Hello,

We build woodworking machines and sell them by catalogue to sign makers, joiners and small furniture shops. Many of these customers now cut whole sheets by hand or send them out. We want to offer them a plain three-axis CNC gantry router, and expect to sell 150 a year.

It must rout wood, plastics and soft board over 1300 x 2500 mm with 200 mm of vertical travel. Allow for a 500 N side load at the cutter in a heavy cut, anywhere on the sheet, and 800 kg lying on the table. Rapid moves should reach 30 m/min. Cut parts should be true within 0.2 mm. Cutter shanks go up to 12.7 mm, and our clamp sets have M8 bolts for 10 mm T-slots to DIN 650.

Workshops are small and dusty, at 10 to 30 °C. The machine itself, without its controls, may take up 3.6 x 2.4 m of floor and weigh 1.2 t, which is what our customers' forklifts manage. Sheets are loaded from any side, so the controls must not block one side for good. While it runs, keep 500 mm between the moving machine and anything of ours beside it (ISO 13854). Supply is 380 V, three phases, from a 16 A socket, with a rating of 3.5 kW, and it must lock off.

Programs come on a USB stick. Some buyers add a monitor of up to 5 kg on our holder, whose foot takes four M5 screws at 100 x 75 mm.

The catalogue price should be about €12,000, so it must cost us less than €7,500 to build. We are a steel fabricator with a machine shop. Tooling money for the whole model is €15,000, and two fitters build each machine.

Please send us a design.

Kind regards

The designer's answer:

**What the sheet and the cutter ask**

Three load cases size the machine: 500 N sideways at the cutter, also at the end of the beam; 8,000 N spread over the table; and a 30 m/min rapid.

**Design decisions**

1. **The gantry moves and the sheet lies still.** A moving table would sweep twice the sheet's length, 5 m, and we have 3.6 m. With a moving gantry the machine takes 3.27 x 2.16 m at the ends of its travel, cable chain included.

2. **The bed is welded from S235 tube.** A cast bed needs a pattern that would eat the tooling money. Six legs carry two 100 x 150 x 4 side members, joined by seven 50 x 100 x 3 cross members. An inner one carries 480 mm of the table's 2,600, or 8,000 x 480/2,600 = 1,477 N, over 1,200 mm and sags 5 x 1,477 x 1,200³/(384 x 210,000 x 1.12 x 10⁶) = 0.14 mm. Welding distorts such a frame, so the rail and rack seats carry 4 mm of stock. They are machined after stress relief, with a 3 mm shoulder to lay each rail against.

3. **The table is 26 extruded aluminium sections and a front trim.** A solid 20 mm plate of that area weighs 1.44 x 2.6 x 0.02 x 2,700 = 202 kg and needs every slot milled. An extrusion brings its slots with it. PVC strips 5 mm thick on top take the cutter's marks.

4. **Racks drive the long axis, one on each side.** A 25 mm ball screw 2.6 m long whips at about 900 rpm, even with both ends held stiffly. Even with 25 mm lead it would need 1,200 rpm for 30 m/min. One motor with a cross shaft would also work, but two motors that home on their own switches square the gantry at every start.

5. **Steppers with a 3:1 belt, not servos.** This is the price speaking. Each X or Y motor keeps 4.3 Nm at feed speed. Straight on the 15.9 mm pinion radius, two would push 2 x 4.3 x 0.9/0.0159 = 487 N, too little for the cut. Through 20 and 60 tooth pulleys each gives 729 N. X needs 500 N of cut, 30 of drag and 25 to accelerate. In Y, with the cutter 650 mm off centre and the pinions 752 mm off, the nearer pinion takes 500 x (0.5 + 650/1,504) = 466 N. A shorter motor with 3 Nm would give 509 N and leave only 43 N for drag and acceleration, so Y has the same long motors as X, and end covers wide enough for them. One of 6,400 microsteps moves either axis 0.005 mm.

6. **One reducer serves three places.** A 20 mm aluminium drive plate carries hub, shaft, pulleys and motor. A spring presses the pinion into mesh with 245 N while it is set, then two M8 bolts clamp the plate. A release screw draws the pinion back 4.5 mm, clear of the rack.

7. **The beam is one 120 x 250 x 6 tube.** Across its 1,688 mm span, 500 N bends it 500 x 1,688³/(48 x 210,000 x 11.0 x 10⁶) = 0.02 mm. Two 15 mm steel uprights carry it on four size 20 rail blocks. The beam is bolted on from below through wide holes, squared to the rails, and then dowelled.

8. **The vertical axis is a ball screw with 5 mm lead.** 1.2 Nm gives 1.2 x 0.9 x 2π/0.005 = 1,357 N, against 190 N of slide. That weight turns the screw back with only 190 x 0.005/2π x 0.9 = 0.14 Nm, but without power it could still creep down, so a 0.5 Nm spring brake holds it. With a cutter 40 mm out of its nut, the lower pair of blocks takes 500 x 476/185 = 1.3 kN, little for size 20. Carriage and slide plates are milled 6061. At the top of its travel the shroud stays 25 mm under the housing, the gap that ISO 13854 asks for a finger; 3 mm there would nip it.

9. **The spindle is a bought 2.2 kW, 24,000 rpm unit with water cooling.** Its output and 0.35 kW of heat leave 0.95 kW of the 3.5 kW for everything else. An air-cooled one would draw its air from the dust. The radiator sheds 22 W/K and the tank's walls about 5, so the water runs 350/27 = 13 K over the room. ER20 collets go up to 13 mm, so 12.7 mm shanks fit; a 6 mm collet is supplied.

10. **The controls stand in a cabinet on braked castors.** In the bed they would be at knee height; on the gantry they would be dead mass. The cabinet is wheeled 650 mm aside before work; the slack of its conduit lies under the bed. Its front door opens only on a locker with the hand pendant, which reads the USB stick. Live gear is behind a locked side door, with a padlockable main switch on the back.

11. **Cables and hoses follow the axes.** Cables come from the conduit and hoses from the cooler in the bed; they run through a chain on the bed's left, up the left upright, through a chain behind the beam, and over a third to the spindle. The Y motors' cables pass through the beam. An earth lead runs through all three chains.

12. **Switches come before buffers.** Soft limits end a rapid. Inductive switches trip at least 15 mm before the X and Y buffers. Until it is homed, the machine runs at 100 mm/s: 0.5 x 248 kg x 0.1² = 1.2 J, and two buffers take 6 J.

**Making, at 150 a year**

- Frames: sawn tube and bar, laser-cut plate; welded, relieved, machined, painted.
- Covers and cabinet: 1.5 and 2 mm steel sheet, laser cut and bent, powder coated. End covers are punched for their louvres.
- Table: extruded 6063, sawn, drilled, anodised.
- Drive plates, big pulleys, carriage, slide, screw supports and spindle clamp: milled 6061. Hubs: turned 6061. Pinion shafts: turned C45. Posts and spacers: turned free-cutting steel, zinc plated.
- Bought: rails, blocks, racks, pinions, belts, ball screw, motors, spindle, bellows, chains, electrics.

**Assembly and service**

1. Weld, machine and paint the bed; fit cooler, rails, blocks, side panels and racks.
2. Bolt the uprights to their blocks; fit fascia, guards and table.
3. Fit the beam with its rails, square it, ream and dowel.
4. Fit the two Y reducers, built on the bench.
5. Hang the carriage with its ball screw, then the X reducer, bellows, slide and spindle.
6. Fit housing, shroud, the spindle's chain, hoods and end covers.
7. Connect the cabinet, built separately; test earth and stop circuit.

For service, the hoods come off after the end covers, with the Y motors unplugged and the other cables in place, and a cover in the housing's back opens to the X motor and belt.

**Check against the brief**

- Working area 1300 x 2500 x 200: met; 1,360 x 2,540 x 205 between buffers. A long cutter takes its own length from the height that passes under it.
- 500 N cut: met by the drives. X needs 555 of its 729 N. In Y, with the cutter at the beam's end, the nearer motor has 729 - 466 = 263 N to spare. If it alone sped up the whole gantry at 0.5 m/s², that would take 248 x 0.5 = 124 N and leave 139 N for drag, where X takes 30. Whether the spindle's bearings take 500 N at the cutter has to be confirmed with its maker.
- 800 kg on the table: met when spread evenly, with 0.14 mm sag in the cross members and 1,477 x 1,200/(8 x 22,400) = 10 N/mm², of S235's 235.
- 30 m/min: 900 rpm at the X and Y motors; to be tested, as steppers lose torque with speed. If they stall, the transformer's 60 V must rise towards the 80 V that the drivers take. Missed in Z, which reaches 5 m/min. Six times the lead would leave 1,357/6 = 226 N to lift 190 N; will 5 m/min do?
- 0.2 mm: to be tested. The drives are open loop, so a lost step goes unnoticed; if any are lost, X and Y need closed-loop motors and drivers. The give of frame, slide and racks under 500 N has still to be added up.
- Floor space: met, 3.27 x 2.16 m. Mass: met, about 1.0 t even with the cabinet.
- 500 mm gap: missed. Wheeled aside, the cabinet leaves 506 mm, but nothing interlocks this. A latch that holds it to the floor there, and a safety switch that keeps the contactor open until it does, have to be worked out.
- Loading from any side: met at the front, rear and right; to be tested on the left, where the cabinet goes only as far as its conduit lets it. At 650 mm aside it still stands beside the table's front 0.8 m; if it can't be wheeled clear of the sheet, conduit and cables must be longer.
- Supply: 380 V, 16 A plug and lockable switch, met; 3.5 kW to be tested. The spindle's 2.55 kW and a fully loaded 1 kVA transformer would exceed it, so the inverter needs a power limit.
- Shanks, T-bolts, USB and the monitor holder's screws: met, though shanks other than 6 mm need their own collet. The monitor's 5 kg: to be tested. The holder's pattern is not VESA, so other mounts need an adapter.
- Dust: missed. Bellows, rail wipers and cabinet filters are fitted and have still to be tested, but there is no dust extraction. A suction hood round the cutter, for the shop's extractor, has to be worked out: the collet nut comes down to 4 mm above the PVC strips, so the hood must give way there.
- 10 to 30 °C: to be tested; in a 30 °C shop the cooling water reaches about 43 °C.
- Cost, tooling and two fitters: not costed. Parts, extrusion dies and fitters' hours must be priced against €7,500 and €15,000 before release. Steppers, belt reducers, stock tube and one shared reducer serve them.

Weak spots and their cures: the buffers cushion about 0.2 m/s, not a full rapid. Shock absorbers must replace them, in Y for 0.5 x 248 x 0.5² = 31 J; they may lengthen the bed. A side push of 170 to 200 N at desk height is estimated to tip the cabinet. Wider outriggers must carry its castors, sized for someone leaning on the desk and kept out of the 500 mm gap.

The floor latch with its switch, the suction hood, the shock absorbers and the outriggers are not yet in the model that follows. Each of them holds up its release, and so do the pricing and the open question about Z.

design.py (build123d, millimetres) builds the pieces and their assembly, and ends with product, the parts list, where each made piece names the folder of its shop programs. Its other words: bodies: what moves as one, the first standing still; joins: how the copies of a body hold; joints: a tree, each at 0 in the pose drawn; stops: copies that meet at the end of a range; couples: gears, screws, belts and cables; cables: drawn only; order: each copy with the way it comes from, and how far; show: about six seconds of the product at work; slings: cloth or cord fast to two bodies; in_place: wound, tied or threaded where it sits; carries: the load of its use; yearly: how many are made in a year; spec: the ratings, loads, sizes and flows of such a product; drives: what moves each axis; tools: tool points with their payload; unit: two parts of one bought reducer or screw. Part 1 of 5:

FILE: design.py
"""Three-axis moving-gantry CNC router, 1300 x 2500 x 200, with its control cabinet."""
import math

from build123d import *


# ---------------------------------------------------------------- standard parts
SHEET, STOUT, BRACKET = 1.5, 2, 3  # covers; guards and trays; brackets
PITCH = {3: 0.5, 4: 0.7, 5: 0.8, 6: 1, 8: 1.25, 10: 1.5, 12: 1}  # M12 x 1 is the switches' fine thread
CORE = {3: 2.5, 4: 3.3, 5: 4.2, 6: 5, 8: 6.8, 10: 8.5, 12: 11}
CLEAR = {3: 3.4, 4: 4.5, 5: 5.5, 6: 6.6, 8: 9, 10: 11}
SINK, LEAD_IN, EDGE = {5: 9.5, 6: 11, 8: 14}, 0.5, 0.4
CAP_HEAD = {3: (5.5, 2.5), 4: (7, 3), 5: (8.5, 4), 6: (10, 5), 8: (13, 6), 10: (16, 8)}  # ISO 4762: head, key
BUTTON_HEAD = {3: (5.7, 1.65, 2), 4: (7.6, 2.2, 2.5), 5: (9.5, 2.75, 3)}  # ISO 7380: head, height, key
NUT = {4: (7, 3.2), 10: (16, 8.4), 12: (18, 6), 16: (22, 5), 22: (27, 5), 32: (41, 7), 50: (60, 7)}  # flats, height
RAIL_SECTION = [(10, 0), (10, 5), (7, 8), (7, 10.5), (10, 13), (10, 15.5), (8, 17.5)]  # HGR20 rail, one half
RAIL_PITCH, RAIL_GRIP, RAIL_PLAY = 60, 9, 0.04
BLOCK_L, BLOCK_W, BLOCK_H, BLOCK_HOLES = 77, 44, 30, (36, 32)  # HGH20CA block
MODULE, PINION_TEETH, TOOTH_PITCH, HELIX, BACKLASH = 1.5, 20, 5, 19.53, 0.06  # 100 mm a turn
PINION_R = PINION_TEETH * TOOTH_PITCH / math.tau
RACK_FACE, RACK_H, RACK_HOLE_V, RACK_PITCH, RACK_GRIP = 22, 25, 13.5, 120, 15.5
RACK_BACK = RACK_H - MODULE - RACK_HOLE_V
MOTOR_W, MOTOR_HOLES, MOTOR_PILOT, MOTOR_FLANGE = 86, 69.6, 73, 10  # NEMA 34
MOTOR_SHAFT_D, MOTOR_SHAFT_L, MOTOR_L, Z_MOTOR_L, MOTOR_PLUG = 14, 35, 156, 80, 12
BEARING_6202, BEARING_6002, RING_PRESS = (15, 35, 11), (15, 32, 9), 0.02  # seats N7; a 7002 has the sizes of a 6002
SWITCH_D, SWITCH_L, SWITCH_GAP = 12, 75, 1.5  # M12 x 1 inductive switch
LINK, LINK_H, LINK_WALL, CHAIN_R, Z_CHAIN_R = 50, 35, 6, 75, 125
Y_CHAIN_W, X_CHAIN_W, Z_CHAIN_W, CHAIN_END, CHAIN_EAR = 102, 77, 62, 45, 11
CHAIN_PIN, Z_CHAIN_FOOT = 14, 14
CLINCH, WASHER_T = {4: (5.4, 7.9), 5: (6.4, 8.7)}, 1.6  # self-clinching nuts: hole, body
GROMMET_WALL, GROMMET_LIP, STUD_FLANGE = 1.5, 3, 1.2

# ---------------------------------------------------------------- bed
BED_X, BED_FRONT, BED_L = 700, 20, 3000
BED_MID, BED_REAR = BED_FRONT + BED_L / 2, BED_FRONT + BED_L
LEG, MID_LEG_W, LEG_WALL, LEG_H, LEG_CAP, LEG_PITCH = 200, 100, 4, 502, 6, 1370
LEG_YS = [BED_FRONT + LEG / 2 + k * LEG_PITCH for k in range(3)]
SIDE_TUBE, CROSS_TUBE, TIE_TUBE = (100, 150, 4), (50, 100, 3), (50, 50, 4)  # width, height, wall
RISER_TUBE, SPINE_TUBE, STRINGER_TUBE = (50, 80, 5), (50, 90, 5), (50, 90, 3)
SIDE_Z = LEG_H + LEG_CAP
RISER_X, RISER_Z = 665, SIDE_Z + SIDE_TUBE[1]
DECK_Z = RISER_Z + RISER_TUBE[1]
TABLE_Z = DECK_Z + STOUT
STRINGER_XS, CROSS_COUNT, CROSS_PITCH = (-330, 330), 7, 480
TIE_Z, TIE_YS = 175, (290, 1320, 2400, 2650)
FOOT_L, FOOT_W, FOOT_H, FOOT_TIP, FOOT_T, ANCHOR_D, ANCHOR_X = 85, 145, 100, 42, 5, 18, 55
PANEL_Z, PANEL_SEAM, LEG_HOLE = (140, 630), 1, 60
PANEL_ROWS = (TIE_Z, 330, 590)
TIE_MIDS = [y + LEG_PITCH / 2 for y in LEG_YS[:2]]
PANEL_COLUMNS = [LEG_YS[0] - LEG_HOLE, LEG_YS[1] - LEG_HOLE, LEG_YS[1] + LEG_HOLE, LEG_YS[2] + LEG_HOLE]
PANEL_SCREWS = [(y, z) for y in PANEL_COLUMNS for z in PANEL_ROWS] + [(y, z) for y in TIE_MIDS for z in PANEL_ROWS[::2]]
SEAT_STOCK, PAD_STOCK = 4, 5  # machined off after welding: rail and rack seats; shoes, necks and beam pads
SHOULDER = 3  # the edge that a rail or rack is laid against
Y_SEAT, Y_SEAT_L, Y_SEAT_Z, Y_RAIL_X = (41, 31), 3040, 665, 725
Y_SEAT_MID = BED_FRONT + Y_SEAT_L / 2
Y_RAIL_L, Y_RAIL_HOLES, Y_RACK_HOLES = 2980, 50, 22
STOP_W, STOP_T, STOP_L, STOP_HOLES, STOP_GRIP = 30, 20, 60, 13, 50
BUFFER_D, BUFFER_T, BUFFER_AT = 30, 10, 45
SLOT_PITCH, FIRST_SLOT, SECTIONS, SECTION_L, SECTION_H = 100, 45, 26, 1440, 20
SLOT_MOUTH, SLOT_ROOM, SLOT_LIP, SLOT_FLOOR, SECTION_WALL = 10, 18, 4, 5, 3  # DIN 650 T-slot 10, for M8 bolts
HEAD_GROOVE = 3  # the table screws' heads lie in it, under the T-bolts' way
LAP_PLAY = 0.5  # sideways, where one section laps the next
TRIM_W, STRIP_L, STRIP_T = 55, 1300, 5
SLOT_YS = [FIRST_SLOT + k * SLOT_PITCH for k in range(SECTIONS + 1)]
TABLE_SCREW_XS = (-RISER_X, 0, RISER_X)
GUARD_SECTION, GUARD_L = [(-25, 0), (57, 0), (100, -8)], SECTIONS * SLOT_PITCH + 30
REAR_COVER, REAR_COVER_Y, REAR_SPACER, REAR_SCREW_SPAN = (1490, 364), 2843, 16, 260
FASCIA_X, FASCIA_TOP, FASCIA_LEAN, FASCIA_R = 755, 35, 10, 25  # its origin: the deck's front edge
FASCIA_H, SKIRT_Y, SKIRT_H, SKIRT_R, SKIRT_LIP = 517, -78, 633, 20, 26
FASCIA_KNEE = -FASCIA_TOP - FASCIA_H * math.tan(math.radians(FASCIA_LEAN))
FASCIA_TAB_X, SKIRT_SCREW_Z = 490, 90
INLAY_TOP, INLAY_BOTTOM, INLAY_H, INLAY_MARGIN = 532, 453, 475, 4
INLAY_STUDS = [(x, -45) for x in (-470, 0, 470)] + [(x, -435) for x in (-410, 0, 410)]
TANK, TANK_WALL, TANK_X, TANK_NECK, LID_PORT = (300, 400, 230), 3, 420, (136, 15), 11  # behind the right rear panel
PUMP, PUMP_AT, PUMP_PORT_XS = (95, 70, 90), (60, -110), (-30, 0, 30)  # outlet, return hose, lead
RADIATOR, RADIATOR_FOOT, RADIATOR_HOLES, RADIATOR_PORTS = (55, 280, 125), (110, 170), (84, 140), 256
COOLER_RIM, FLOW_SWITCH, FLOW_THREAD = 25, (22, 60), (13.16, 8, 1.337)  # G1/4: diameter, length, pitch
RADIATOR_X, RADIATOR_TOP = -(TANK[0] + RADIATOR_FOOT[0]) / 2, COOLER_RIM + RADIATOR[2]
BED_EARTH, LUG_L = (0, 115), 18  # on the middle leg's inner face
UPRIGHT_EARTH, SHELF_EARTH, SLIDE_EARTH = (135, 70), (-85, 165), (0, 190)

# ---------------------------------------------------------------- belt reducer: z along the shaft, y toward the motor
WALL_T = 15  # the upright or shelf that carries it
DRIVE_T, DRIVE_OUTLINE, DRIVE_BOLT_U = 20, [(45, -42), (96, -15), (96, 15), (65, 45), (65, 178)], 82
HUB_D, HUB_FOOT, HUB_FLANGE_D, HUB_FLANGE_T, HUB_HOLES = 45, -20, 68, 6, 40
HUB_TOP, MESH_LIFT = DRIVE_T + HUB_FLANGE_T, 5
RACK_W, PINION_W, PINION_BORE, SHAFT_THREADS = -45, (-44, -23), 12, [(4, 10), (5, 12)]
BELT_PITCH, BIG_TEETH, SMALL_TEETH, BELT_W, BELT_T, BELT_L = 5, 60, 20, 15, 1.14, 475  # 40 m/min at 1200 rpm
BIG_R, SMALL_R = [n * BELT_PITCH / math.tau - BELT_T / 2 for n in (BIG_TEETH, SMALL_TEETH)]
BELT_RUNS = BELT_L - (BIG_TEETH + SMALL_TEETH) * BELT_PITCH / 2
BELT_CENTRES = round((BELT_RUNS + math.sqrt(BELT_RUNS ** 2 - 8 * (BIG_R - SMALL_R) ** 2)) / 4, 1)
PULLEY_W, PULLEY_T = 33, 17
GROOVE_R, GROOVE_DEPTH, GROOVE_FLARE, TIP_R = 1.56, 2.16, 7, 0.48  # HTD 5M groove, JB/T 7512.2
PINION_KEY, PULLEY_KEY = (4, 16, 2.5), (5, 14, 3)  # DIN 6885: width, length, depth in the shaft
POST_D, POST_L, POST_HOLES, MOTOR_PLATE = 14, 38, (110, 60), (134, 90, 8)
SPIGOT_D, SPIGOT_L, SPIGOT_PLAY = 11, 4, 0.1  # each post stands in a recess of the drive plate
MOTOR_FACE = DRIVE_T + POST_L + MOTOR_PLATE[2]
SPRING_D, SPRING_WIRE, SPRING_COILS, SPRING_FREE, SPRING_L = 18, 3, 4, 30, 26  # closes the mesh with 245 N while it is set
ABUTMENT, ABUTMENT_HOLES = (60, 12, 20), 42
ABUTMENT_V = DRIVE_OUTLINE[0][1] - SPRING_L - ABUTMENT[1] / 2
DRIVE_SLOT, DRIVE_SLOT_V = (15, 9), 1.5  # the pinion draws 4.5 back, clear of the rack
CUP_W, CUP_V, CUP_FLOOR, CUP_SCREWS = 60, (-32, 8.5), -53.5, [(-15, -43), (15, -43)]  # the pinion's guard

# ---------------------------------------------------------------- gantry
GANTRY_Y, PINION_Z, Y_RANGE = 1395, 622, (-1150, 1390)  # 2500 of work, and 20 to the buffer at each end
RACK_SCREW_V = PINION_R + RACK_HOLE_V
UPRIGHT_X = BED_X + Y_SEAT[0] - RACK_W  # outer face; an upright's origin is on its pinion's axis
HOOD_OUTLINE = [(-25, 310), (-185, 185), (-185, -11), (-95, -107), (90, -107), (235, 10), (235, 168), (165, 310)]
HOOD_X, NECK_Z, PAD_T, PAD_Y = 131, 313, 15, 70
PAD, PAD_HOLES, PAD_DOWELS, DOWEL_D, NECK_HOLE = (HOOD_X + WALL_T, 190), (70, 90), 120, 8, 12.5
PAD_X = (HOOD_X - WALL_T) / 2
GUSSET, GUSSET_YS = (110, 100, 10), (-10, 150)
STRIKER = (15, 20, BUFFER_D)
STRIKER_YS = (HOOD_OUTLINE[1][0] + SHEET + STRIKER[1] / 2, HOOD_OUTLINE[5][0] - SHEET - STRIKER[1] / 2)
SHOE, SHOE_Y, Y_BLOCK_SPAN = (75, 380, 15), 20, 290
Y_SWITCH, Y_BRACKET_SCREWS, RISE_Y = (-125, 100), [(45, -85), (85, -85)], 195
ENTRY, ENTRY_SLIT, ENTRY_SIDES, MOTOR_PORT = (100, 50, 10), (88, 10.5), (4, 6), (100, 24)  # in the hoods
BEAM_PORT, PAD_PORT, DOG = 25, 40, (30, 10, 30)
TRAY_PORT, TRAY_PORT_Y, BRACKET_PORT, BRACKET_PORT_Y = (102, 60, 8), 135, (94, 56, 5), RISE_Y + 10
TRAY_RIB, TRAY_RIB_YS = (205, 120), (1525, 2205, 2885)
Y_DOGS, DOG_X = [(GANTRY_Y + Y_SWITCH[0] + y, PINION_Z + Y_SWITCH[1]) for y in Y_RANGE], RISER_X + RISER_TUBE[0] / 2
Y_TRAY, Y_TRAY_Y, Y_TRAY_Z, Y_CHAIN_X, Y_CHAIN_Y, Y_CHAIN_LINKS = (215, 1640), 1450, 280, -836, 1680, 14
CHAIN_RISE = 2 * STOUT + LINK_H / 2  # from a tray's underside to the lower run's centre line
CHAIN_TOP = CHAIN_RISE + 2 * CHAIN_R + LINK_H / 2
BEAM_TUBE, BEAM_L = (120, 250, 6), 1900  # its origin: the middle of its lower front edge
BEAM_Z = PINION_Z + NECK_Z + 2 * PAD_T
X_SEAT_BAR, X_RAIL_ZS, X_RAIL_L, X_RAIL_HOLES, X_RACK_HOLES = (30, 16), (45, 205), 1660, 28, 13
X_SEAT_T = X_SEAT_BAR[1] - SEAT_STOCK
HEAD_X, HEAD_Y, HEAD_Z = 10, 1362, 975  # the carriage plate's lower front edge
X_TRAVEL = 1360  # 1300 of work, and 30 to the buffer at each end
X_DOG, X_DOG_SPAN = (30, 10, 6), 1340
CARRIAGE = (210, 20, 522)
BEAM_Y = HEAD_Y + CARRIAGE[1] + BLOCK_H + X_SEAT_T
X_RANGE = (-X_TRAVEL / 2 - HEAD_X, X_TRAVEL / 2 - HEAD_X)
X_STOP = (X_TRAVEL / 2 + CARRIAGE[0] / 2 + BUFFER_T + STOP_W / 2, 28)
COVER_X, COVER_Y, COVER_Z, COVER_D = 1078, 1442, 1293, 214  # an end cover's origin: the middle of its upper outer edge
COVER_FACE = [(0, 0), (0, -521), (-40, -606), (-160, -606), (-160, -355), (-124, -260), (-124, 0)]
COVER_SCREWS = [(-112, -88), (-112, -349)]
LOUVRE, LOUVRE_X, LOUVRE_ZS = (55, 14, 4), -79, [-385 - 26 * k for k in range(6)]
END_PLATE_Z, END_PLATE_LIP = (-358, -5), 28
BELLOWS_SECTION = [(183, 322), (12, 322), (-22, 287), (-22, -8)]  # from the carriage plate's edge
FOLDS, FOLD_DEPTH, FRAME_T, BELLOWS_SCREW_ZS = 48, 18, 4, (85, 245)
BELLOWS_TAB, BELLOWS_TAB_ZS = (16, 20), (85, 310)
LIP_Y, LIP_H, LIP_BACK, TRAY_SCREW_XS = 1337, 15, 45, (-700, -350, 0, 350, 700)
X_CHAIN_Y, X_CHAIN_X, X_CHAIN_LINKS, X_TRAY = 1612, 125, 7, (-780, 830, 135)  # the tray's ends and width

# ---------------------------------------------------------------- carriage and slide, from the carriage plate's edge
X_BLOCK_SPAN, X_PINION_Y, X_SWITCH = 132, 110, (85, 164)
SHELF_TOP = BEAM_Z + BEAM_TUBE[1] + X_SEAT_T - RACK_W - HEAD_Z
SHELF_REAR, SHELF_SCREW_XS, SHELF_WINDOW_X = 298, (-88, -44, 44, 88), -87
SHELF_PORT, SHELF_SLIT, SHELF_PORT_IN = (28, 72, 7), (11, 60, 5), 4  # the port lies inboard of the cables, for their bend
X_TRAY_Z = HEAD_Z + SHELF_TOP - WALL_T - CHAIN_TOP
Z_RAIL_SPAN, Z_RAIL_L, Z_RAIL_HOLES, Z_RANGE = 132, 520, 9, (-145, 60)  # 200 of work between the buffers
SCREW_Y, SCREW_D, SCREW_LEAD, SCREW_TOP = -28, 20, 5, 492  # SFU2005 ball screw
NUT_D, NUT_L, NUT_FLANGE, NUT_HOLES, NUT_Z = 36, 51, (58, 44, 10), 33.2, 289
NUT_HOUSING, NUT_SCREWS = (70, 48, 40), (54, 24)
SUPPORT, SUPPORT_HOLES, SUPPORT_GRIP, UPPER_T, LOWER_T = (70, 48), 54, 40, 25, 20
CAP, CAP_HOLES, CAP_GAP = (40, 8), 30, 1  # the cap bears on the 7002 pair's outer rings, clear of the support
UPPER_Z = NUT_Z + NUT_L + Z_RANGE[1] + BUFFER_T
LOWER_Z = NUT_Z + Z_RANGE[0] - BUFFER_T - LOWER_T
CAP_Z = UPPER_Z + UPPER_T + CAP_GAP
UPPER_SEAT, LOWER_SEAT = CAP_Z - 2 * BEARING_6002[2], LOWER_Z + 12
SCREW_BEARINGS = [Pos(0, 0, z) for z in (LOWER_SEAT - BEARING_6002[2], UPPER_SEAT, UPPER_SEAT + BEARING_6002[2])]
COUPLING_D, COUPLING_L, COUPLING_Z = 40, 50, 472
HAT, HAT_Z, HAT_FOOT, HAT_SCREWS = (48, 50.7, 76), 445, (16, 32), [(-33, 465), (33, 465)]  # the coupling's guard
Z_MOUNT, Z_MOUNT_XS = (92, 15), (-88, -56, 56, 88)
Z_SWITCH = (-43, 492)
BRAKE_W, BRAKE_L, BRAKE_HOLES, BRAKE_BORE = 42, 29, 31, 8  # NEMA 17 flange
LEAD_GROOVE, LEAD_ZS = (7, 5), (90, 460)  # for the brake's lead
COVER_PLAY = 0.3  # on each side, between the welded housing or shroud and the plates that it goes over
HOUSING_W = CARRIAGE[0] + 2 * COVER_PLAY
HOUSING_BAND = [(303, SHELF_TOP - WALL_T + 1), (303, 540), (228, 625), (-75, 625), (-75, 522)]  # its nose stays 25 above the shroud (ISO 13854)
ACCESS, ACCESS_Z, ACCESS_COVER, ACCESS_HOLES = (160, 190), 420, (196, 214), (178, 170)  # to the X motor and belt
HOUSING_SCREWS = [(10, 355), (10, 451), (202, SHELF_TOP - WALL_T / 2)]
SPARE_ZS = (10, 38)  # spare threads low in the carriage plate's edges
SLIDE, SLIDE_Z, SLIDE_GROOVE, Z_BLOCK_ZS = (210, 40, 350), 85, (80, 22), (105, 290)
SLIDE_Y = -BLOCK_H - SLIDE[1]  # the slide's origin: its lower front edge
SLIDE_WEB = SLIDE[1] - SLIDE_GROOVE[1]
SPINDLE_Y, SPINDLE_D, SPINDLE_L, SPINDLE_Z, COLLET_Z = -67, 80, 215, -100, -46
CLAMP_W, CLAMP_H, CLAMP_Z, CLAMP_FRONT, CLAMP_GAP = 124, 60, 35, 52, 2
CLAMP_HOLES, SADDLE_HOLES, CLAMP_GRIP = (102, 34), (56, 34), 42
SHROUD_X = SLIDE[0] / 2 + COVER_PLAY + SHEET
SHROUD_PLAN = [(81, -134), (126, -80), (SHROUD_X, -5), (SHROUD_X, 33)]
SHROUD_H, SHROUD_KNEE, SHROUD_CHIN, SHROUD_SCREWS = 352, -38, (63, -53), [(20, 37), (20, 325)]
Z_CHAIN_Y, Z_CHAIN_LINKS = -52, (7, 3)
Z_CHAIN_ROOM, ROOF_SLOT, ROOF_SLOT_Y = (Z_CHAIN_W - 2 * LINK_WALL, LINK_H - 10), (30, 10), 85

# ---------------------------------------------------------------- cabinet, from the middle of its lower front edge
CABINET_AT, CABINET_TURN = (-1222, 110, 80), 9
CABINET_ROLL = 650  # it is wheeled so far to its left, which leaves 500 to the gantry's path (ISO 13854)
CAB_W, CAB_D, CAB_H, CAB_R = 566, 790, 935, 25
CAB_IN = CAB_W / 2 - SHEET
VENT, VENT_PITCH, VENT_Z = (56, 6), (71, 16), 94
CASTER_SPAN, WHEEL_D, WHEEL_W, CASTER_TRAIL, CASTER_SWIVEL = (446, 710), 50, 22, 18, -90
RED_W, PROUD, DOOR_T, DOOR_R, DOOR_Z, DOOR_H = 520, 20, 16, 25, 135, 627
HINGE_IN, HINGE_SPAN, HINGE_L, HINGE_LEAF, DOOR_SWING, CATCH_IN = 8, 440, 20, 3, 90, 15
HATCH, HATCH_GAP, GRIP, GRIP_AT, GRIP_HOLES = (700, 850), 4, (24, 110, 8), (280, 0), 80
LOCK_V, LOCK_D, BARREL_D, CAM, CAM_SQUARE = 20, 18, 12, (60, 18, 3), 8
CAM_W = PROUD + SHEET + 0.2
LOCKER, LOCKER_PORT, LOCKER_THREAD = (456, 573, 60), (150, 220), 16
PENDANT, PENDANT_AT = (110, 160, 35), (20, 170)
ISOLATOR, ISOLATOR_AT, ISOLATOR_HOLES, ISOLATOR_PORT = (85, 120, 75), (-120, 680), (64, 96), 36  # on the back wall
VENT_FILTER, FAN_FILTER_T = (450, 66, 10), 12
LEDGE_Z, LEDGE_TOP, LEDGE_R, LEDGE_D, LEDGE_BENDS = 840, 953, 42, 335, 4
CONSOLE_Y, CONSOLE_LEAN, CONSOLE_H, CONSOLE_D, CONSOLE_R = 233, 13, 500, 85, 40
WINDOW, WINDOW_Z, BUTTON_Z, BUTTON_PITCH, BUTTON_HOLE = (440, 296), 294, 93, 72.5, 22.3
BUTTON_XS = [(k - 2.5) * BUTTON_PITCH for k in range(6)]
MONITOR_Y, MONITOR_Z, MONITOR_SLOTS = 50, (110, 240), (100, 75)
REAR_WINDOW, REAR_WINDOW_Z, CONSOLE_COVER, CONSOLE_COVER_HOLES = (460, 340), 285, (506, 364), (486, 300)
CONSOLE_PORT, CONSOLE_HOLE, CONSOLE_SLIT = (-110, 290), 32, (17, 4.4, 2)
CASTER_PAD, CASTER_STEM = (110, 68, 4), 20
FAN, FAN_T, FAN_HOLES, FAN_AT = 120, 38, 105, (0, 780)
CONDUIT_D, CONDUIT_BORE, CONDUIT_THREAD, CONDUIT_R, CONDUIT_AT = 54, 44, 50, 170, (735, 90)
CONDUIT_LOOP, TRAY_GLAND_Z = [(-760, 895), (-380, 895), (-380, 1240)], 115  # its slack lies on the floor under the bed
MAINS_AT, MAINS_THREAD, MAINS_DROP = (120, 690), 32, 50
PLUG_D, PLUG_AT = 64, (-200, 2860)
CHASSIS, CHASSIS_AT, CHASSIS_HOLES, CHASSIS_OFF = (650, 520, 2.5), (395, 590), (620, 480), 30
DIN_L, DIN_AT, DUCT_L, DUCT_V, DUCT_SLOT = 360, (-135, 150), 630, 40, 15
DRIVER, INVERTER, CONTROLLER, TRANSFORMER = (52, 151, 97), (125, 185, 160), (160, 110, 35), (150, 140, 120)
DRIVER_ATS, INVERTER_AT = [(-120 + 75 * k, -90) for k in range(4)], (-240, -105)
CONTROLLER_AT, TRANSFORMER_AT = (240, 150), (-190, 520)  # the transformer stands on the floor, opposite the switchgear
BREAKER, CONTACTOR, SUPPLY, TERMINALS, RELAY = (54, 80, 70), (45, 80, 110), (55, 90, 100), (60, 50, 42), (16, 80, 70)
TERMINALS_U, BREAKER_U, CONTACTOR_U, SUPPLY_U, RELAY_U = -270, -195, -135, -75, -15
BOARD, BOARD_AT, BOARD_HOLES, BOARD_POST = (160, 80, 1.6), (225, -70), (150, 70), 12
SOCKET_US, SOCKET_V = (-60, -30, 0, 30, 60), 33

# ---------------------------------------------------------------- frames of the sub-assemblies
SIDES = (-1, 1)
DECK = Pos(0, BED_FRONT, DECK_Z)
SLOPE = Pos(0, -FASCIA_TOP, 0) * Rot(-FASCIA_LEAN, 0, 0)
UPRIGHTS = [Pos(side * UPRIGHT_X, GANTRY_Y, PINION_Z) for side in SIDES]
BEAM = Pos(0, BEAM_Y, BEAM_Z)
HEAD = Pos(HEAD_X, HEAD_Y, HEAD_Z)
SCREW_AXIS = HEAD * Pos(0, SCREW_Y, 0)
RAM = HEAD * Pos(0, SLIDE_Y, SLIDE_Z)
SPINDLE = RAM * Pos(0, SPINDLE_Y, SPINDLE_Z)
REDUCERS = [frame * Plane((0, 0, 0), (0, side, 0), (side, 0, 0)).location for side, frame in zip(SIDES, UPRIGHTS)]
REDUCERS += [HEAD * Pos(0, X_PINION_Y, SHELF_TOP)]
CABINET = Pos(*CABINET_AT) * Rot(0, 0, CABINET_TURN)
DESK = Pos(0, CONSOLE_Y, LEDGE_TOP) * Rot(-CONSOLE_LEAN, 0, 0)
CONSOLE = CABINET * DESK
GEAR = CABINET * Plane((CAB_IN - CHASSIS_OFF - CHASSIS[2], *CHASSIS_AT), (0, -1, 0), (-1, 0, 0)).location
LEFT_WALL = CABINET * Pos(-CAB_W / 2, CAB_D / 2, CAB_H / 2) * Rot(0, 0, -90)
LOCKER_BACK = CABINET * Pos(0, SHEET + LOCKER[2], DOOR_Z + DOOR_H / 2) * Rot(90, 0, 0)
TRANSFORMER_FOOT = Pos(*TRANSFORMER_AT, STOUT) * Rot(0, 0, -90)


# ---------------------------------------------------------------- features
CUT = Mode.SUBTRACT
UP, DOWN = (Align.CENTER, Align.CENTER, Align.MIN), (Align.CENTER, Align.CENTER, Align.MAX)
WAY = {"+x": (1, 0, 0), "-x": (-1, 0, 0), "+y": (0, 1, 0), "-y": (0, -1, 0), "+z": (0, 0, 1), "-z": (0, 0, -1)}


def across(axis, level):
    """The sketch plane square to an axis: its coordinates are (y, z), (x, z) or (x, y)."""
    return {"x": Plane.YZ.offset(level), "y": Plane.XZ.offset(-level), "z": Plane.XY.offset(level)}[axis]


def on(face, level, points=((0, 0),)):
    """Places on a face that looks toward "+x", "-y" and so on, each with its z out of the face."""
    plane = across(face[1], level)
    return [Plane(plane.from_local_coords(Vector(*p)), plane.x_dir, WAY[face]).location for p in points]


def within(frames, places):
    frames, places = [v if isinstance(v, list) else [v] for v in (frames, places)]
    return [frame * place for frame in frames for place in places]


def row(count, pitch):
    return [(k - (count - 1) / 2) * pitch for k in range(count)]


def grid(span_u, span_v, u=0, v=0):
    """The corners of a rectangle about (u, v); two points if one span is nought."""
    return list(dict.fromkeys((u + a * span_u / 2, v + b * span_v / 2) for a in SIDES for b in SIDES))


def both_sides(half):
    return [*half, *[(-u, v) for u, v in reversed(half)]]


def block(x0, x1, y0, y1, z0, z1, mode=Mode.ADD):
    with Locations(((x0 + x1) / 2, (y0 + y1) / 2, (z0 + z1) / 2)):
        Box(abs(x1 - x0), abs(y1 - y0), abs(z1 - z0), mode=mode)


def prism(points, axis, start, end, mode=Mode.ADD, radius=0, corners=None, frame=Location()):
    """An outline extruded along an axis; radius rounds the corners listed, or all."""
    plane = Plane(frame * across(axis, start).location)
    with BuildSketch(plane) as outline:
        Polygon(*points, align=None)
        if radius:
            fillet([outline.vertices().sort_by_distance((*p, 0))[0] for p in corners or points], radius)
    extrude(outline.sketch, end - start, dir=plane.z_dir * (-1 if axis == "y" else 1), mode=mode)


def oblong(width, height, u=0, v=0):
    return [(u + a * width / 2, v + b * height / 2) for a, b in ((-1, -1), (1, -1), (1, 1), (-1, 1))]


def turned(profile, mode=Mode.ADD):
    """A profile of (diameter, z) revolved about z."""
    with BuildSketch(Plane.XZ) as half:
        Polygon(*[(d / 2, z) for d, z in profile], align=None)
    revolve(half.sketch, Axis.Z, mode=mode)


def disc(d, z0, z1, mode=Mode.ADD):
    with Locations((0, 0, (z0 + z1) / 2)):
        Cylinder(d / 2, abs(z1 - z0), mode=mode)


def hexagon(flats, z0, z1, mode=Mode.ADD):
    prism([polar(flats / math.sqrt(3), 60 * k) for k in range(6)], "z", z0, z1, mode)


def polar(radius, degrees):
    return radius * math.cos(math.radians(degrees)), radius * math.sin(math.radians(degrees))


def boss(d, height, places):
    with Locations(*places):
        Cylinder(d / 2, height, align=UP)


def hole(d, depth, places):
    with Locations(*places):
        Cylinder(d / 2, depth, align=DOWN, mode=CUT)


def slot(length, width, depth, places, angle=0):
    for place in places:
        with BuildSketch(Plane(place)) as outline:
            SlotOverall(length, width, rotation=angle)
        extrude(outline.sketch, -depth, mode=CUT)


def opening(size, z0, z1, mode=CUT, grow=0, frame=Location()):
    """A cable port: a diameter, or a width, a length and a corner radius."""
    with BuildSketch(Plane(frame * Pos(0, 0, z0))) as outline:
        if isinstance(size, tuple):
            RectangleRounded(size[0] + 2 * grow, size[1] + 2 * grow, size[2] + grow)
        else:
            Circle(size / 2 + grow)
    extrude(outline.sketch, z1 - z0, mode=mode)


def tapped(d, depth, places):
    """A blind thread, with its core drilled three pitches deeper."""
    hole(CORE[d], depth + 3 * PITCH[d], places)
    hole(d, depth, places)


def seat(d, depth, places):
    """A bored seat with its lead-in."""
    hole(d, depth, places)
    with Locations(*places):
        Cone(d / 2, d / 2 + LEAD_IN, LEAD_IN, align=DOWN, mode=CUT)


def sunk(d, thickness, grip, places):
    """A counterbored clearance hole that leaves grip under the screw's head."""
    hole(CLEAR[d], thickness, places)
    hole(SINK[d], thickness - grip, places)


def inset(points, gaps, closed=True):
    """The corners of a line whose sides are moved to their left, each by its gap."""
    corners = [Vector(*p) for p in points]
    gaps = gaps if isinstance(gaps, list) else [gaps] * len(corners)
    ways = [(b - a).normalized() for a, b in zip(corners, corners[1:] + corners[:1])]
    moved = []
    for k, corner in enumerate(corners):
        i, j = (k - 1, k) if closed else (max(k - 1, 0), min(k, len(corners) - 2))
        turn = ways[i].cross(ways[j]).Z
        step = (ways[j] * gaps[i] - ways[i] * gaps[j]) / turn if abs(turn) > 1e-9 else Vector(-ways[j].Y, ways[j].X) * gaps[j]
        moved.append(((corner + step).X, (corner + step).Y))
    return moved


def bent(path, t, axis, start, end, radii=None, frame=Location()):
    """Sheet bent along a section. The metal lies left of the path; inside radii are t unless given."""
    radii = radii or [t] * (len(path) - 2)
    lefts = [(Vector(*b) - Vector(*a)).cross(Vector(*c) - Vector(*b)).Z > 0 for a, b, c in zip(path, path[1:], path[2:])]
    other = inset(path, t, closed=False)
    plane = Plane(frame * across(axis, start).location)
    with BuildSketch(plane) as section:
        with BuildLine():
            FilletPolyline(*path, radius=[r + t * left for r, left in zip(radii, lefts)])
            FilletPolyline(*other, radius=[r + t * (not left) for r, left in zip(radii, lefts)])
            Line(path[0], other[0])
            Line(path[-1], other[-1])
        make_face()
    extrude(section.sketch, end - start, dir=plane.z_dir * (-1 if axis == "y" else 1))


def tray(outline, t, depths, frame=Location(), gap=0.2):
    """Sheet on z = 0 with a flange bent up from each side that has a depth. The outline runs anticlockwise."""
    floor = inset(outline, [2 * t if depth else 0 for depth in depths])
    inside = inset(outline, [t if depth else 0 for depth in depths])
    prism(floor, "z", 0, t, frame=frame)
    for k, depth in enumerate(depths):
        if depth:
            after = (k + 1) % len(depths)
            run = Vector(*floor[after]) - Vector(*floor[k])
            side = frame * Plane(floor[k], run, (0, 0, 1)).location
            before, behind = [t if depths[i] else 0 for i in (k - 1, after)]  # corner reliefs
            with BuildSketch(Plane(side * Plane.YZ.offset(before).location)) as heel:
                with Locations((0, 2 * t)):
                    Circle(2 * t)
                    Circle(t, mode=CUT)
                    Rectangle(2 * t, 2 * t, align=Align.MAX, mode=Mode.INTERSECT)
            extrude(heel.sketch, run.length - before - behind)
            start, end = [(Vector(*inside[i]) - Vector(*floor[k])).dot(run) / run.length for i in (k, after)]
            start, end = start + gap if depths[k - 1] else 0, end - gap if depths[after] else run.length
            prism([(start, 2 * t), (end, 2 * t), (end, depth), (start, depth)], "y", -2 * t, -t, frame=side)


def tube(size, axis, start, end, u=0, v=0):
    """Hollow section to EN 10219, its corners twice the wall."""
    width, height, wall = size
    prism(oblong(width, height, u, v), axis, start, end, radius=2 * wall)
    prism(oblong(width - 2 * wall, height - 2 * wall, u, v), axis, start, end, CUT, radius=wall)


def sleeve(outside, bore, length, edge=0):
    with BuildPart() as part:
        disc(outside, 0, length)
        if edge:
            chamfer(part.edges().filter_by(GeomType.CIRCLE), edge)
        disc(bore, 0, length, CUT)
    return part.part


# ---------------------------------------------------------------- bed
def leg(width):
    with BuildPart() as part:
        tube((width, LEG, LEG_WALL), "z", 0, LEG_H)
        hole(4, LEG_WALL, on("+x", width / 2, [(side * LEG_HOLE, z) for side in SIDES for z in PANEL_ROWS[:2]]))
    return part.part


def make_corner_leg():
    with BuildPart() as part:
        add(leg(LEG))
        hole(4, LEG, on("-y", -LEG / 2, [(0, SKIRT_SCREW_Z)]))
    return part.part


def make_middle_leg():
    with BuildPart() as part:
        add(leg(MID_LEG_W))
        hole(4, LEG_WALL, on("-x", -MID_LEG_W / 2, [BED_EARTH]))
    return part.part


def leg_cap(width):
    with BuildPart() as part:
        prism(oblong(width, LEG), "z", 0, LEG_CAP, radius=2 * LEG_WALL)
    return part.part


def make_corner_cap():
    return leg_cap(LEG)


def make_middle_cap():
    return leg_cap(MID_LEG_W)


def make_foot():
    """A channel with sloping cheeks, welded to the leg; its hole takes the site's M16 levelling bolt or anchor."""
    with BuildPart() as part:
        half = FOOT_W / 2
        bent([(-half, FOOT_H), (-half, 0), (half, 0), (half, FOOT_H)], FOOT_T, "x", 0, FOOT_L)
        prism([(12, FOOT_H), (FOOT_L, FOOT_TIP), (FOOT_L, FOOT_H)], "y", -half, half, CUT)
        hole(ANCHOR_D, FOOT_T, on("+z", FOOT_T, [(ANCHOR_X, 0)]))
    return part.part


def make_side_member():
    """Tapped in both walls, so that one piece serves left and right."""
    width, height, _ = SIDE_TUBE
    with BuildPart() as part:
        tube(SIDE_TUBE, "y", 0, BED_L, v=height / 2)
        hole(4, width, on("+x", width / 2, [(y - BED_FRONT, z - SIDE_Z) for y, z in PANEL_SCREWS if z > SIDE_Z]))
    return part.part


def make_y_home_dog():
    """Under the rail guard at each end of each side: the rear pair homes and squares the gantry, the front pair is its limit."""
    with BuildPart() as part:
        Box(*DOG, align=UP)
    return part.part


def make_cross_member():
    with BuildPart() as part:
        tube(CROSS_TUBE, "x", SIDE_TUBE[0] - BED_X, BED_X - SIDE_TUBE[0], v=-CROSS_TUBE[1] / 2)
    return part.part


def make_side_tie():
    with BuildPart() as part:
        tube(TIE_TUBE, "y", (LEG - LEG_PITCH) / 2, (LEG_PITCH - LEG) / 2)
        hole(4, TIE_TUBE[2], on("+x", TIE_TUBE[0] / 2))
    return part.part


def make_cross_tie():
    with BuildPart() as part:
        tube(TIE_TUBE, "x", TIE_TUBE[0] - BED_X, BED_X - TIE_TUBE[0])
    return part.part


def bearer(size, more_ys=()):
    with BuildPart() as part:
        tube(size, "y", 0, BED_L, v=-size[1] / 2)
        hole(5, size[2], on("+z", 0, [(0, y - BED_FRONT) for y in (*SLOT_YS, *more_ys)]))
    return part.part


def make_riser():
    return bearer(RISER_TUBE, [REAR_COVER_Y + y for y in row(2, REAR_SCREW_SPAN)])


def make_spine():
    return bearer(SPINE_TUBE)


def make_stringer():
    with BuildPart() as part:
        tube(STRINGER_TUBE, "y", 0, BED_L, v=-STRINGER_TUBE[1] / 2)
    return part.part


def make_y_seat(end):
    """The HGR20 rail lies on top against a shoulder; the rack and a stop lie on the outer face, pressed up against a lip."""
    (width, height), rail = Y_SEAT, Y_RAIL_X - BED_X
    screws, far = PINION_Z + RACK_SCREW_V - Y_SEAT_Z, end * Y_SEAT_L / 2  # two lengths a side, butted and machined as one
    with BuildPart() as part:
        block(0, width, 0, far, -height, 0)
        block(0, rail - RAIL_SECTION[0][0], 0, far, 0, SHOULDER)
        block(width, width + SEAT_STOCK, 0, far, screws + RACK_BACK, 0)
        tapped(5, 13, on("+z", 0, [(rail, y) for y in row(Y_RAIL_HOLES, RAIL_PITCH) if y * end > 0]))
        racks = [(y, screws) for y in row(Y_RACK_HOLES, RACK_PITCH) if y * end > 0]
        tapped(6, 12, on("+x", width, racks + grid(STOP_HOLES, 0, far - end * STOP_W / 2, screws)))
    return part.part


def make_stop_block():
    with BuildPart() as part:
        Box(STOP_W, STOP_T, STOP_L, align=UP)
        sunk(6, STOP_L, STOP_GRIP, on("+z", STOP_L, grid(STOP_HOLES, 0)))
        hole(4, (STOP_W - STOP_HOLES) / 2, on("+x", STOP_W / 2, [(0, BUFFER_AT)]))
    return part.part


def side_panel(front, rear):
    with BuildPart() as part:
        height = PANEL_Z[1] - PANEL_Z[0]
        prism(oblong(rear - front, height, (rear - front) / 2, height / 2), "x", -SHEET / 2, SHEET / 2, radius=2)
        hole(CLEAR[5], SHEET, on("+x", SHEET / 2, [(y - front, z - PANEL_Z[0]) for y, z in PANEL_SCREWS if front < y < rear]))
    return part.part


def make_front_side_panel():
    return side_panel(BED_FRONT, LEG_YS[1] - PANEL_SEAM)


def make_rear_side_panel():
    return side_panel(LEG_YS[1], BED_REAR)


def make_rear_panel():
    """Closes the tubes' ends."""
    with BuildPart() as part:
        height = DECK_Z - PANEL_Z[0]
        prism(oblong(2 * BED_X, height, v=-height / 2), "y", 0, STOUT, radius=3)
    return part.part


def section_outline(front):
    """A table section from its front edge to the floor of the T-slot behind it, which laps the next section's toe."""
    wall, lip, under, ledge = -SLOT_ROOM / 2, -SLOT_MOUTH / 2, SECTION_H - SLOT_LIP, SLOT_FLOOR + HEAD_GROOVE
    return [*front, (-lip - LAP_PLAY, 0), (-lip - LAP_PLAY, 2.6), (-wall - LAP_PLAY, 2.6), (-wall - LAP_PLAY, ledge), (-lip, ledge), (-lip, SLOT_FLOOR),
            (lip, SLOT_FLOOR), (lip, ledge), (wall, ledge), (wall, under), (lip, under), (lip, SECTION_H)]


def table_profile():
    wall, lip, under = SLOT_ROOM / 2 - SLOT_PITCH, SLOT_MOUTH / 2 - SLOT_PITCH, SECTION_H - SLOT_LIP
    room = (SLOT_PITCH - SLOT_ROOM - 3 * SECTION_WALL) / 2
    front = [(lip, SECTION_H), (lip, under), (wall, under), (wall, 2.4), (lip, 2.4), (lip, 0)]
    hollows = [oblong(room, SECTION_H - 5, y - SLOT_PITCH / 2, SECTION_H / 2) for y in row(2, room + SECTION_WALL)]
    return section_outline(front), hollows


def trim_profile():
    room = TRIM_W - SLOT_ROOM / 2 - 2 * SECTION_WALL
    return section_outline([(-TRIM_W, SECTION_H), (-TRIM_W, 0)]), [oblong(room, SECTION_H - 5, SECTION_WALL + room / 2 - TRIM_W, SECTION_H / 2)]


def extrusion(profile, screw_xs):
    outline, hollows = profile
    with BuildPart() as part:
        prism(outline, "x", -SECTION_L / 2, SECTION_L / 2)
        for hollow in hollows:
            prism(hollow, "x", -SECTION_L / 2, SECTION_L / 2, CUT)
        hole(CLEAR[5], SLOT_FLOOR, on("+z", SLOT_FLOOR, [(x, 0) for x in screw_xs]))
    return part.part


def make_table_section():
    return extrusion(table_profile(), TABLE_SCREW_XS)


def make_table_trim():
    return extrusion(trim_profile(), (*TABLE_SCREW_XS, -FASCIA_TAB_X, FASCIA_TAB_X))


def make_wear_strip():
    with BuildPart() as part:
        Box(STRIP_L, SLOT_PITCH - SLOT_MOUTH, STRIP_T, align=UP)
    return part.part


def make_rail_guard():
    with BuildPart() as part:
        bent(GUARD_SECTION, STOUT, "y", -GUARD_L / 2, GUARD_L / 2)
        hole(CLEAR[6], STOUT, on("+z", STOUT, [(0, y) for y in row(SECTIONS + 1, SLOT_PITCH)]))
    return part.part


def make_rear_cover():
    with BuildPart() as part:
        tray(oblong(*REAR_COVER), SHEET, [REAR_SPACER + SHEET - STOUT - 0.5] * 4, Rot(180, 0, 0))
        hole(CLEAR[5], SHEET, on("+z", 0, grid(2 * RISER_X, REAR_SCREW_SPAN)))
    return part.part


def make_cover_spacer():
    return sleeve(POST_D, CLEAR[5], REAR_SPACER, EDGE)


def make_fascia():
    """The leaning front, rolled round both corners into cheeks that close the skirt's ends."""
    cove = SKIRT_Y - SKIRT_R
    with BuildPart() as part:
        bent([(-FASCIA_X, 150), (-FASCIA_X, 0), (FASCIA_X, 0), (FASCIA_X, 150)], SHEET, "z", -SKIRT_H, 30, [FASCIA_R] * 2, SLOPE)
        block(-FASCIA_X, FASCIA_X, 2 * FASCIA_KNEE, 0, -FASCIA_H, 0, Mode.INTERSECT)
        cheek = [(cove + 1, -FASCIA_H), (cove + 1, -FASCIA_H - SHEET), (SKIRT_Y, -FASCIA_H - SHEET), (SKIRT_Y, -SKIRT_H), (0, -SKIRT_H), (0, -FASCIA_H)]
        for x in (-FASCIA_X, FASCIA_X - SHEET):
            prism(cheek, "x", x, x + SHEET, radius=SKIRT_R - 2, corners=cheek[2:3])
        hole(CLEAR[5], SHEET, within(SLOPE, on("-y", 0, INLAY_STUDS)))
    return part.part


def make_fascia_top():
    front = [(-FASCIA_X, -FASCIA_TOP), (FASCIA_X, -FASCIA_TOP)]
    with BuildPart() as part:
        prism([*front, (FASCIA_X, 0), (-FASCIA_X, 0)], "z", 0, STOUT, radius=FASCIA_R + SHEET, corners=front)
        for x in row(2, 2 * FASCIA_TAB_X):
            block(x - 40, x + 40, 0, 40, 0, STOUT)
        hole(CLINCH[5][0], STOUT, on("+z", STOUT, grid(2 * FASCIA_TAB_X, 0, v=FIRST_SLOT - BED_FRONT)))
    return part.part


def make_fascia_skirt():
    half, nose = FASCIA_X - SHEET, FASCIA_KNEE
    path = [(0, -SKIRT_H - SKIRT_LIP), (0, SHEET - SKIRT_H), (SKIRT_Y + SHEET, SHEET - SKIRT_H), (SKIRT_Y + SHEET, -FASCIA_H), (nose, -FASCIA_H)]
    plan = [(-half, nose), (half, nose), (half, 1), (-half, 1)]
    with BuildPart() as part:
        bent(path, SHEET, "x", -half, half, [SHEET, SHEET, SKIRT_R])
        prism(plan, "z", -DECK_Z, 0, Mode.INTERSECT, radius=FASCIA_R, corners=plan[:2])
        hole(CLEAR[5], SHEET, on("-y", -SHEET, grid(2 * BED_X - LEG, 0, v=SKIRT_SCREW_Z - DECK_Z)))
    return part.part


def make_fascia_back():
    """Closes the fascia beside the bed."""
    with BuildPart() as part:
        Box(FASCIA_X - BED_X - SHEET, SHEET, SKIRT_H - SHEET, align=DOWN)
    return part.part


def make_fascia_panel():
    with BuildPart() as part:
        prism(both_sides([(INLAY_BOTTOM, -INLAY_MARGIN - INLAY_H), (INLAY_TOP, -INLAY_MARGIN)]), "y", -SHEET, 0, radius=1.5)
        hole(4, SHEET, on("+y", 0, INLAY_STUDS))  # for flush M4 clinch studs under the paint
    return part.part


def make_y_tray():
    """The Y chain's trough on the bed's left side; its front tab holds the conduit."""
    width, length = Y_TRAY
    lane, port = Y_CHAIN_X + BED_X + SHEET, TRAY_GLAND_Z - Y_TRAY_Z
    with BuildPart() as part:
        bent([(-width, 30), (-width, 0), (0, 0), (0, 65)], STOUT, "y", 10, length)
        bent([(20, STOUT), (0, STOUT), (0, port - 45)], STOUT, "x", lane - 50, lane + 50)
        hole(CONDUIT_THREAD + 0.5, STOUT, on("-y", 0, [(lane, port)]))
        opening(TRAY_PORT, 0, STOUT, frame=Pos(lane, TRAY_PORT_Y))
        hole(CLEAR[5], STOUT, on("+x", 0, [(y - Y_TRAY_Y, PANEL_ROWS[1] - Y_TRAY_Z) for y in PANEL_COLUMNS[2:]]))
        hole(CLINCH[5][0], STOUT, on("+z", STOUT, grid(Y_CHAIN_W + 2 * CHAIN_EAR, 0, lane, Y_CHAIN_Y - Y_TRAY_Y)))
    return part.part


def make_tray_rib():
    """Welded under the Y tray, it props it against the bed's side."""
    width, height = TRAY_RIB
    with BuildPart() as part:
        prism([(0, 0), (-width, 0), (-width, -10), (-15, -height), (0, -height)], "y", -BRACKET / 2, BRACKET / 2, radius=2)
    return part.part


def make_cooler_tray():
    """Welded on two ties; its rim and the radiator's foot keep the tank in place. Its origin is under the tank."""
    outline = oblong(TANK[0] + RADIATOR_FOOT[0] + 4 * STOUT, TANK[1] + 4 * STOUT, -RADIATOR_FOOT[0] / 2)
    with BuildPart() as part:
        tray(outline, STOUT, [COOLER_RIM] * 4)
        hole(CLINCH[4][0], STOUT, on("-z", 0, grid(*RADIATOR_HOLES, RADIATOR_X)))
    return part.part


# ---------------------------------------------------------------- belt reducer
def make_drive_plate():
    """The spring slides it into mesh, the release screw draws it back to set the backlash or free the axis, and two M8 bolts clamp it."""
    with BuildPart() as part:
        prism(both_sides(DRIVE_OUTLINE), "z", 0, DRIVE_T, radius=11)
        seat(HUB_D, DRIVE_T, on("+z", DRIVE_T))
        slot(*DRIVE_SLOT, DRIVE_T, on("+z", DRIVE_T, grid(2 * DRIVE_BOLT_U, 0, v=DRIVE_SLOT_V)), 90)
        hole(5, DRIVE_T, on("+z", DRIVE_T, grid(HUB_HOLES, HUB_HOLES)))
        posts = on("+z", DRIVE_T, grid(*POST_HOLES, v=BELT_CENTRES))
        hole(6, DRIVE_T, posts)
        hole(SPIGOT_D, SPIGOT_L + 0.5, posts)
        tapped(6, 13, on("-y", DRIVE_OUTLINE[0][1], [(0, DRIVE_T / 2)]))
    return part.part


def hub_profiles():
    """The bearing hub's outside from the foot up, and its inside, with two 6202 seats."""
    bore, width = BEARING_6202[1] - RING_PRESS, BEARING_6202[2]
    spigot = HUB_D - 0.04
    outside = [(spigot - 2, HUB_FOOT), (spigot, HUB_FOOT + 1), (spigot, DRIVE_T), (HUB_FLANGE_D, DRIVE_T), (HUB_FLANGE_D, HUB_TOP - 0.5), (HUB_FLANGE_D - 1, HUB_TOP)]
    inside = [(bore + 1, HUB_FOOT), (bore, HUB_FOOT + 0.5), (bore, HUB_FOOT + width), (bore - 4, HUB_FOOT + width),
              (bore - 4, HUB_TOP - width), (bore, HUB_TOP - width), (bore, HUB_TOP - 0.5), (bore + 1, HUB_TOP)]
    return outside, inside


def make_bearing_hub():
    outside, inside = hub_profiles()
    with BuildPart() as part:
        turned(outside + inside[::-1])
        hole(CLEAR[5], HUB_FLANGE_T, on("+z", HUB_TOP, grid(HUB_HOLES, HUB_HOLES)))
    return part.part


def shaft_profile():
    """Pinion seat, collar, k5 journal for two 6202, pulley seat."""
    low, high, journal = PINION_W[0] + 0.5, PULLEY_W + PULLEY_T - 0.5, BEARING_6202[0]
    return [(PINION_BORE - 1.02, low), (PINION_BORE - 0.02, low + 0.5), (PINION_BORE - 0.02, PINION_W[1]), (20, PINION_W[1]), (20, HUB_FOOT),
            (journal + 0.006, HUB_FOOT), (journal + 0.006, HUB_TOP), (journal - 0.02, HUB_TOP + 1), (journal - 0.02, high - 0.5), (journal - 1.02, high)]


KEYS = [(PINION_KEY, PINION_BORE / 2, sum(PINION_W) / 2), (PULLEY_KEY, BEARING_6202[0] / 2, PULLEY_W + PULLEY_T / 2)]

def make_pinion_shaft():
    profile = shaft_profile()
    low, high = profile[0][1], profile[-1][1]
    with BuildPart() as part:
        turned([(0, low), *profile, (0, high)])
        for (width, length, depth), radius, z in KEYS:
            slot(length, width, depth, on("+x", radius, [(0, z)]), 90)
        tapped(*SHAFT_THREADS[0], on("-z", low))
        tapped(*SHAFT_THREADS[1], on("+z", high))
    return part.part


def make_bearing_spacer():
    return sleeve(20, 15.5, HUB_TOP - HUB_FOOT - 2 * BEARING_6202[2], EDGE)


def make_pulley_spacer():
    return sleeve(20, 15.5, PULLEY_W - HUB_TOP, EDGE)


def keyway_top(key, bore):
    return bore / 2 - key[2] + key[0] + 0.3


def pulley_outline(radius, teeth):
    """HTD 5M: each groove has a round root, flanks that open outward, and rounded tips."""
    u, v = polar(GROOVE_R, 90 + GROOVE_FLARE)
    run, flare = polar(GROOVE_DEPTH, GROOVE_FLARE)
    with BuildSketch(mode=Mode.PRIVATE) as outline:
        Circle(radius)
        with PolarLocations(radius - GROOVE_DEPTH + GROOVE_R, teeth):
            Circle(GROOVE_R, mode=CUT)
            Polygon((u, v), (u, -v), (u + run, -v - flare), (u + run, v + flare), align=None, mode=CUT)
        fillet([tip for tip in outline.vertices() if Vector(tip).length > radius - 0.01], TIP_R)
    return outline.sketch


def make_big_pulley():
    """A key reaches the hub's screws through its holes."""
    bore = BEARING_6202[0]
    with BuildPart() as part:
        extrude(pulley_outline(BIG_R, BIG_TEETH), PULLEY_T, dir=(0, 0, 1))
        hole(18, PULLEY_T, on("-z", 0, [polar(28, 60 * k) for k in range(6)]))
        disc(bore, 0, PULLEY_T, CUT)
        block(0, keyway_top(PULLEY_KEY, bore), -PULLEY_KEY[0] / 2, PULLEY_KEY[0] / 2, 0, PULLEY_T, CUT)
    return part.part


def post_profile():
    """From the spigot's lead-in to the top."""
    spigot = SPIGOT_D - SPIGOT_PLAY
    return [(spigot - 2 * LEAD_IN, -SPIGOT_L), (spigot, LEAD_IN - SPIGOT_L), (spigot, 0), (POST_D, 0), (POST_D, POST_L - EDGE), (POST_D - 2 * EDGE, POST_L)]


def make_motor_post():
    with BuildPart() as part:
        turned([(CLEAR[6], -SPIGOT_L), *post_profile(), (CLEAR[6], POST_L)])
    return part.part


def make_motor_plate():
    """Takes a NEMA 34 flange; its slots tension the belt."""
    width, height, t = MOTOR_PLATE
    with BuildPart() as part:
        prism(oblong(width, height), "z", -t, 0, radius=6)
        disc(MOTOR_PILOT + 0.3, -t, 0, CUT)
        hole(6, t, on("+z", 0, grid(MOTOR_HOLES, MOTOR_HOLES)))
        slot(12, CLEAR[6], t, on("+z", 0, grid(*POST_HOLES)), 90)
    return part.part


def make_spring_block():
    with BuildPart() as part:
        Box(*ABUTMENT, align=UP)
        hole(CLEAR[6], ABUTMENT[2], on("+z", ABUTMENT[2], grid(ABUTMENT_HOLES, 0)))
        hole(CLEAR[6], ABUTMENT[1], on("-y", -ABUTMENT[1] / 2, [(0, DRIVE_T / 2)]))
    return part.part


def make_pinion_guard():
    """A cup round the pinion; the rack closes its open side to 6 mm (ISO 13857), and it runs 3.5 under the Y seat."""
    (back, mouth), depth, half = CUP_V, -WALL_T - CUP_FLOOR, CUP_W / 2 - SHEET - 0.2
    with BuildPart() as part:
        tray(oblong(CUP_W, mouth - back, v=(back + mouth) / 2), SHEET, [depth / 2, depth - 1, 0, depth - 1])
        bent([(back + SHEET, depth / 2), (back + SHEET, depth), (back - 20, depth)], SHEET, "x", -half, half)
        hole(CLEAR[5], SHEET, on("+z", depth, CUP_SCREWS))
    return part.part


def make_mesh_spring():
    return sleeve(SPRING_D, SPRING_D - 2 * SPRING_WIRE, SPRING_L)


# ---------------------------------------------------------------- gantry
def hood_screws(side, depth):
    """In the middle of the hood's upper slope, front, lower slope and back, over the upright's edge."""
    places = []
    for k in (0, 1, 2, 5):
        a, b = [Vector(-side * WALL_T / 2, *p) for p in HOOD_OUTLINE[k:k + 2]]
        out = Vector(0, (b - a).Z, (a - b).Y).normalized()
        places.append(Plane((a + b) / 2 - out * depth, (1, 0, 0), out).location)
    return places


def make_right_upright():
    with BuildPart() as part:
        prism(inset(HOOD_OUTLINE, [SHEET] * 7 + [HOOD_OUTLINE[0][1] - NECK_Z]), "x", -WALL_T, 0, radius=5)
        hole(HUB_D + 2 * MESH_LIFT, WALL_T, on("+x", 0))
        hole(8, WALL_T, on("+x", 0, grid(2 * DRIVE_BOLT_U, 0)))
        hole(6, WALL_T, on("+x", 0, grid(ABUTMENT_HOLES, 0, v=ABUTMENT_V)))
        hole(5, WALL_T, on("+x", 0, CUP_SCREWS))
        hole(SWITCH_D, WALL_T, on("+x", 0, [Y_SWITCH]))
        tapped(5, 10, hood_screws(1, SHEET))
    return part.part


def make_left_upright():
    with BuildPart() as part:
        add(make_right_upright())
        mirror(about=Plane.YZ, mode=Mode.REPLACE)
        hole(4, WALL_T, on("-x", 0, [UPRIGHT_EARTH]))
        hole(5, WALL_T, on("-x", 0, Y_BRACKET_SCREWS))
    return part.part


def shoe_screws():
    return [p for y in row(2, Y_BLOCK_SPAN) for p in grid(*BLOCK_HOLES[::-1], v=y)]


def make_shoe():
    """Stands on two HGH20CA blocks, its sole milled after welding; its origin is over the rail."""
    width, length, t = SHOE
    with BuildPart() as part:
        edge = UPRIGHT_X - WALL_T - Y_RAIL_X
        block(edge - width, edge, -length / 2, length / 2, 0, t)
        hole(CLEAR[5], t, on("+z", t, shoe_screws()))
    return part.part


def pad(bolt_hole):
    with BuildPart() as part:
        prism(oblong(*PAD), "z", 0, PAD_T, radius=3)
        hole(bolt_hole, PAD_T, on("+z", PAD_T, grid(*PAD_HOLES)))
        hole(DOWEL_D, PAD_T, on("+z", PAD_T, grid(0, PAD_DOWELS)))  # for ISO 2338 dowels, reamed through both plates once the beam is squared
        opening(PAD_PORT, 0, PAD_T)
    return part.part


def make_neck_plate():
    """Its wide holes let the beam find the span that the rails give."""
    return pad(NECK_HOLE)


def make_beam_pad():
    return pad(10)


def make_gusset():
    width, height, t = GUSSET
    with BuildPart() as part:
        prism([(0, 0), (0, -height), (12, -height), (width, -12), (width, 0)], "y", -t / 2, t / 2)
    return part.part


def make_striker_pad():
    """Backs the hood beside the upright's edge, where a buffer meets it."""
    with BuildPart() as part:
        Box(*STRIKER)
    return part.part


def make_right_hood():
    with BuildPart() as part:
        outline = [(-y, z) for y, z in reversed(HOOD_OUTLINE)]
        tray(outline, SHEET, [HOOD_X + WALL_T] * 7 + [0], Plane((HOOD_X, 0, 0), (0, -1, 0), (-1, 0, 0)).location)
        far, near = MOTOR_PORT[0] / 2, MOTOR_PORT[0] / 2 - MOTOR_PORT[1]
        port = both_sides([(near, -far), (far, -near), (far, near), (near, far)])
        prism([(y, BELT_CENTRES + z) for y, z in port], "x", HOOD_X - SHEET, HOOD_X, CUT, radius=6)
        hole(CLEAR[6], SHEET, hood_screws(1, 0))
    return part.part


def entry_place(k):
    """Where the rising cables cross a side of the left hood, in the middle of the sheet."""
    a, b = [Vector(Y_CHAIN_X + UPRIGHT_X, *p) for p in inset(HOOD_OUTLINE, SHEET / 2)[k:k + 2]]
    return Plane(a + (b - a) * ((RISE_Y - a.Y) / (b - a).Y), (1, 0, 0), (0, (b - a).Z, (a - b).Y)).location
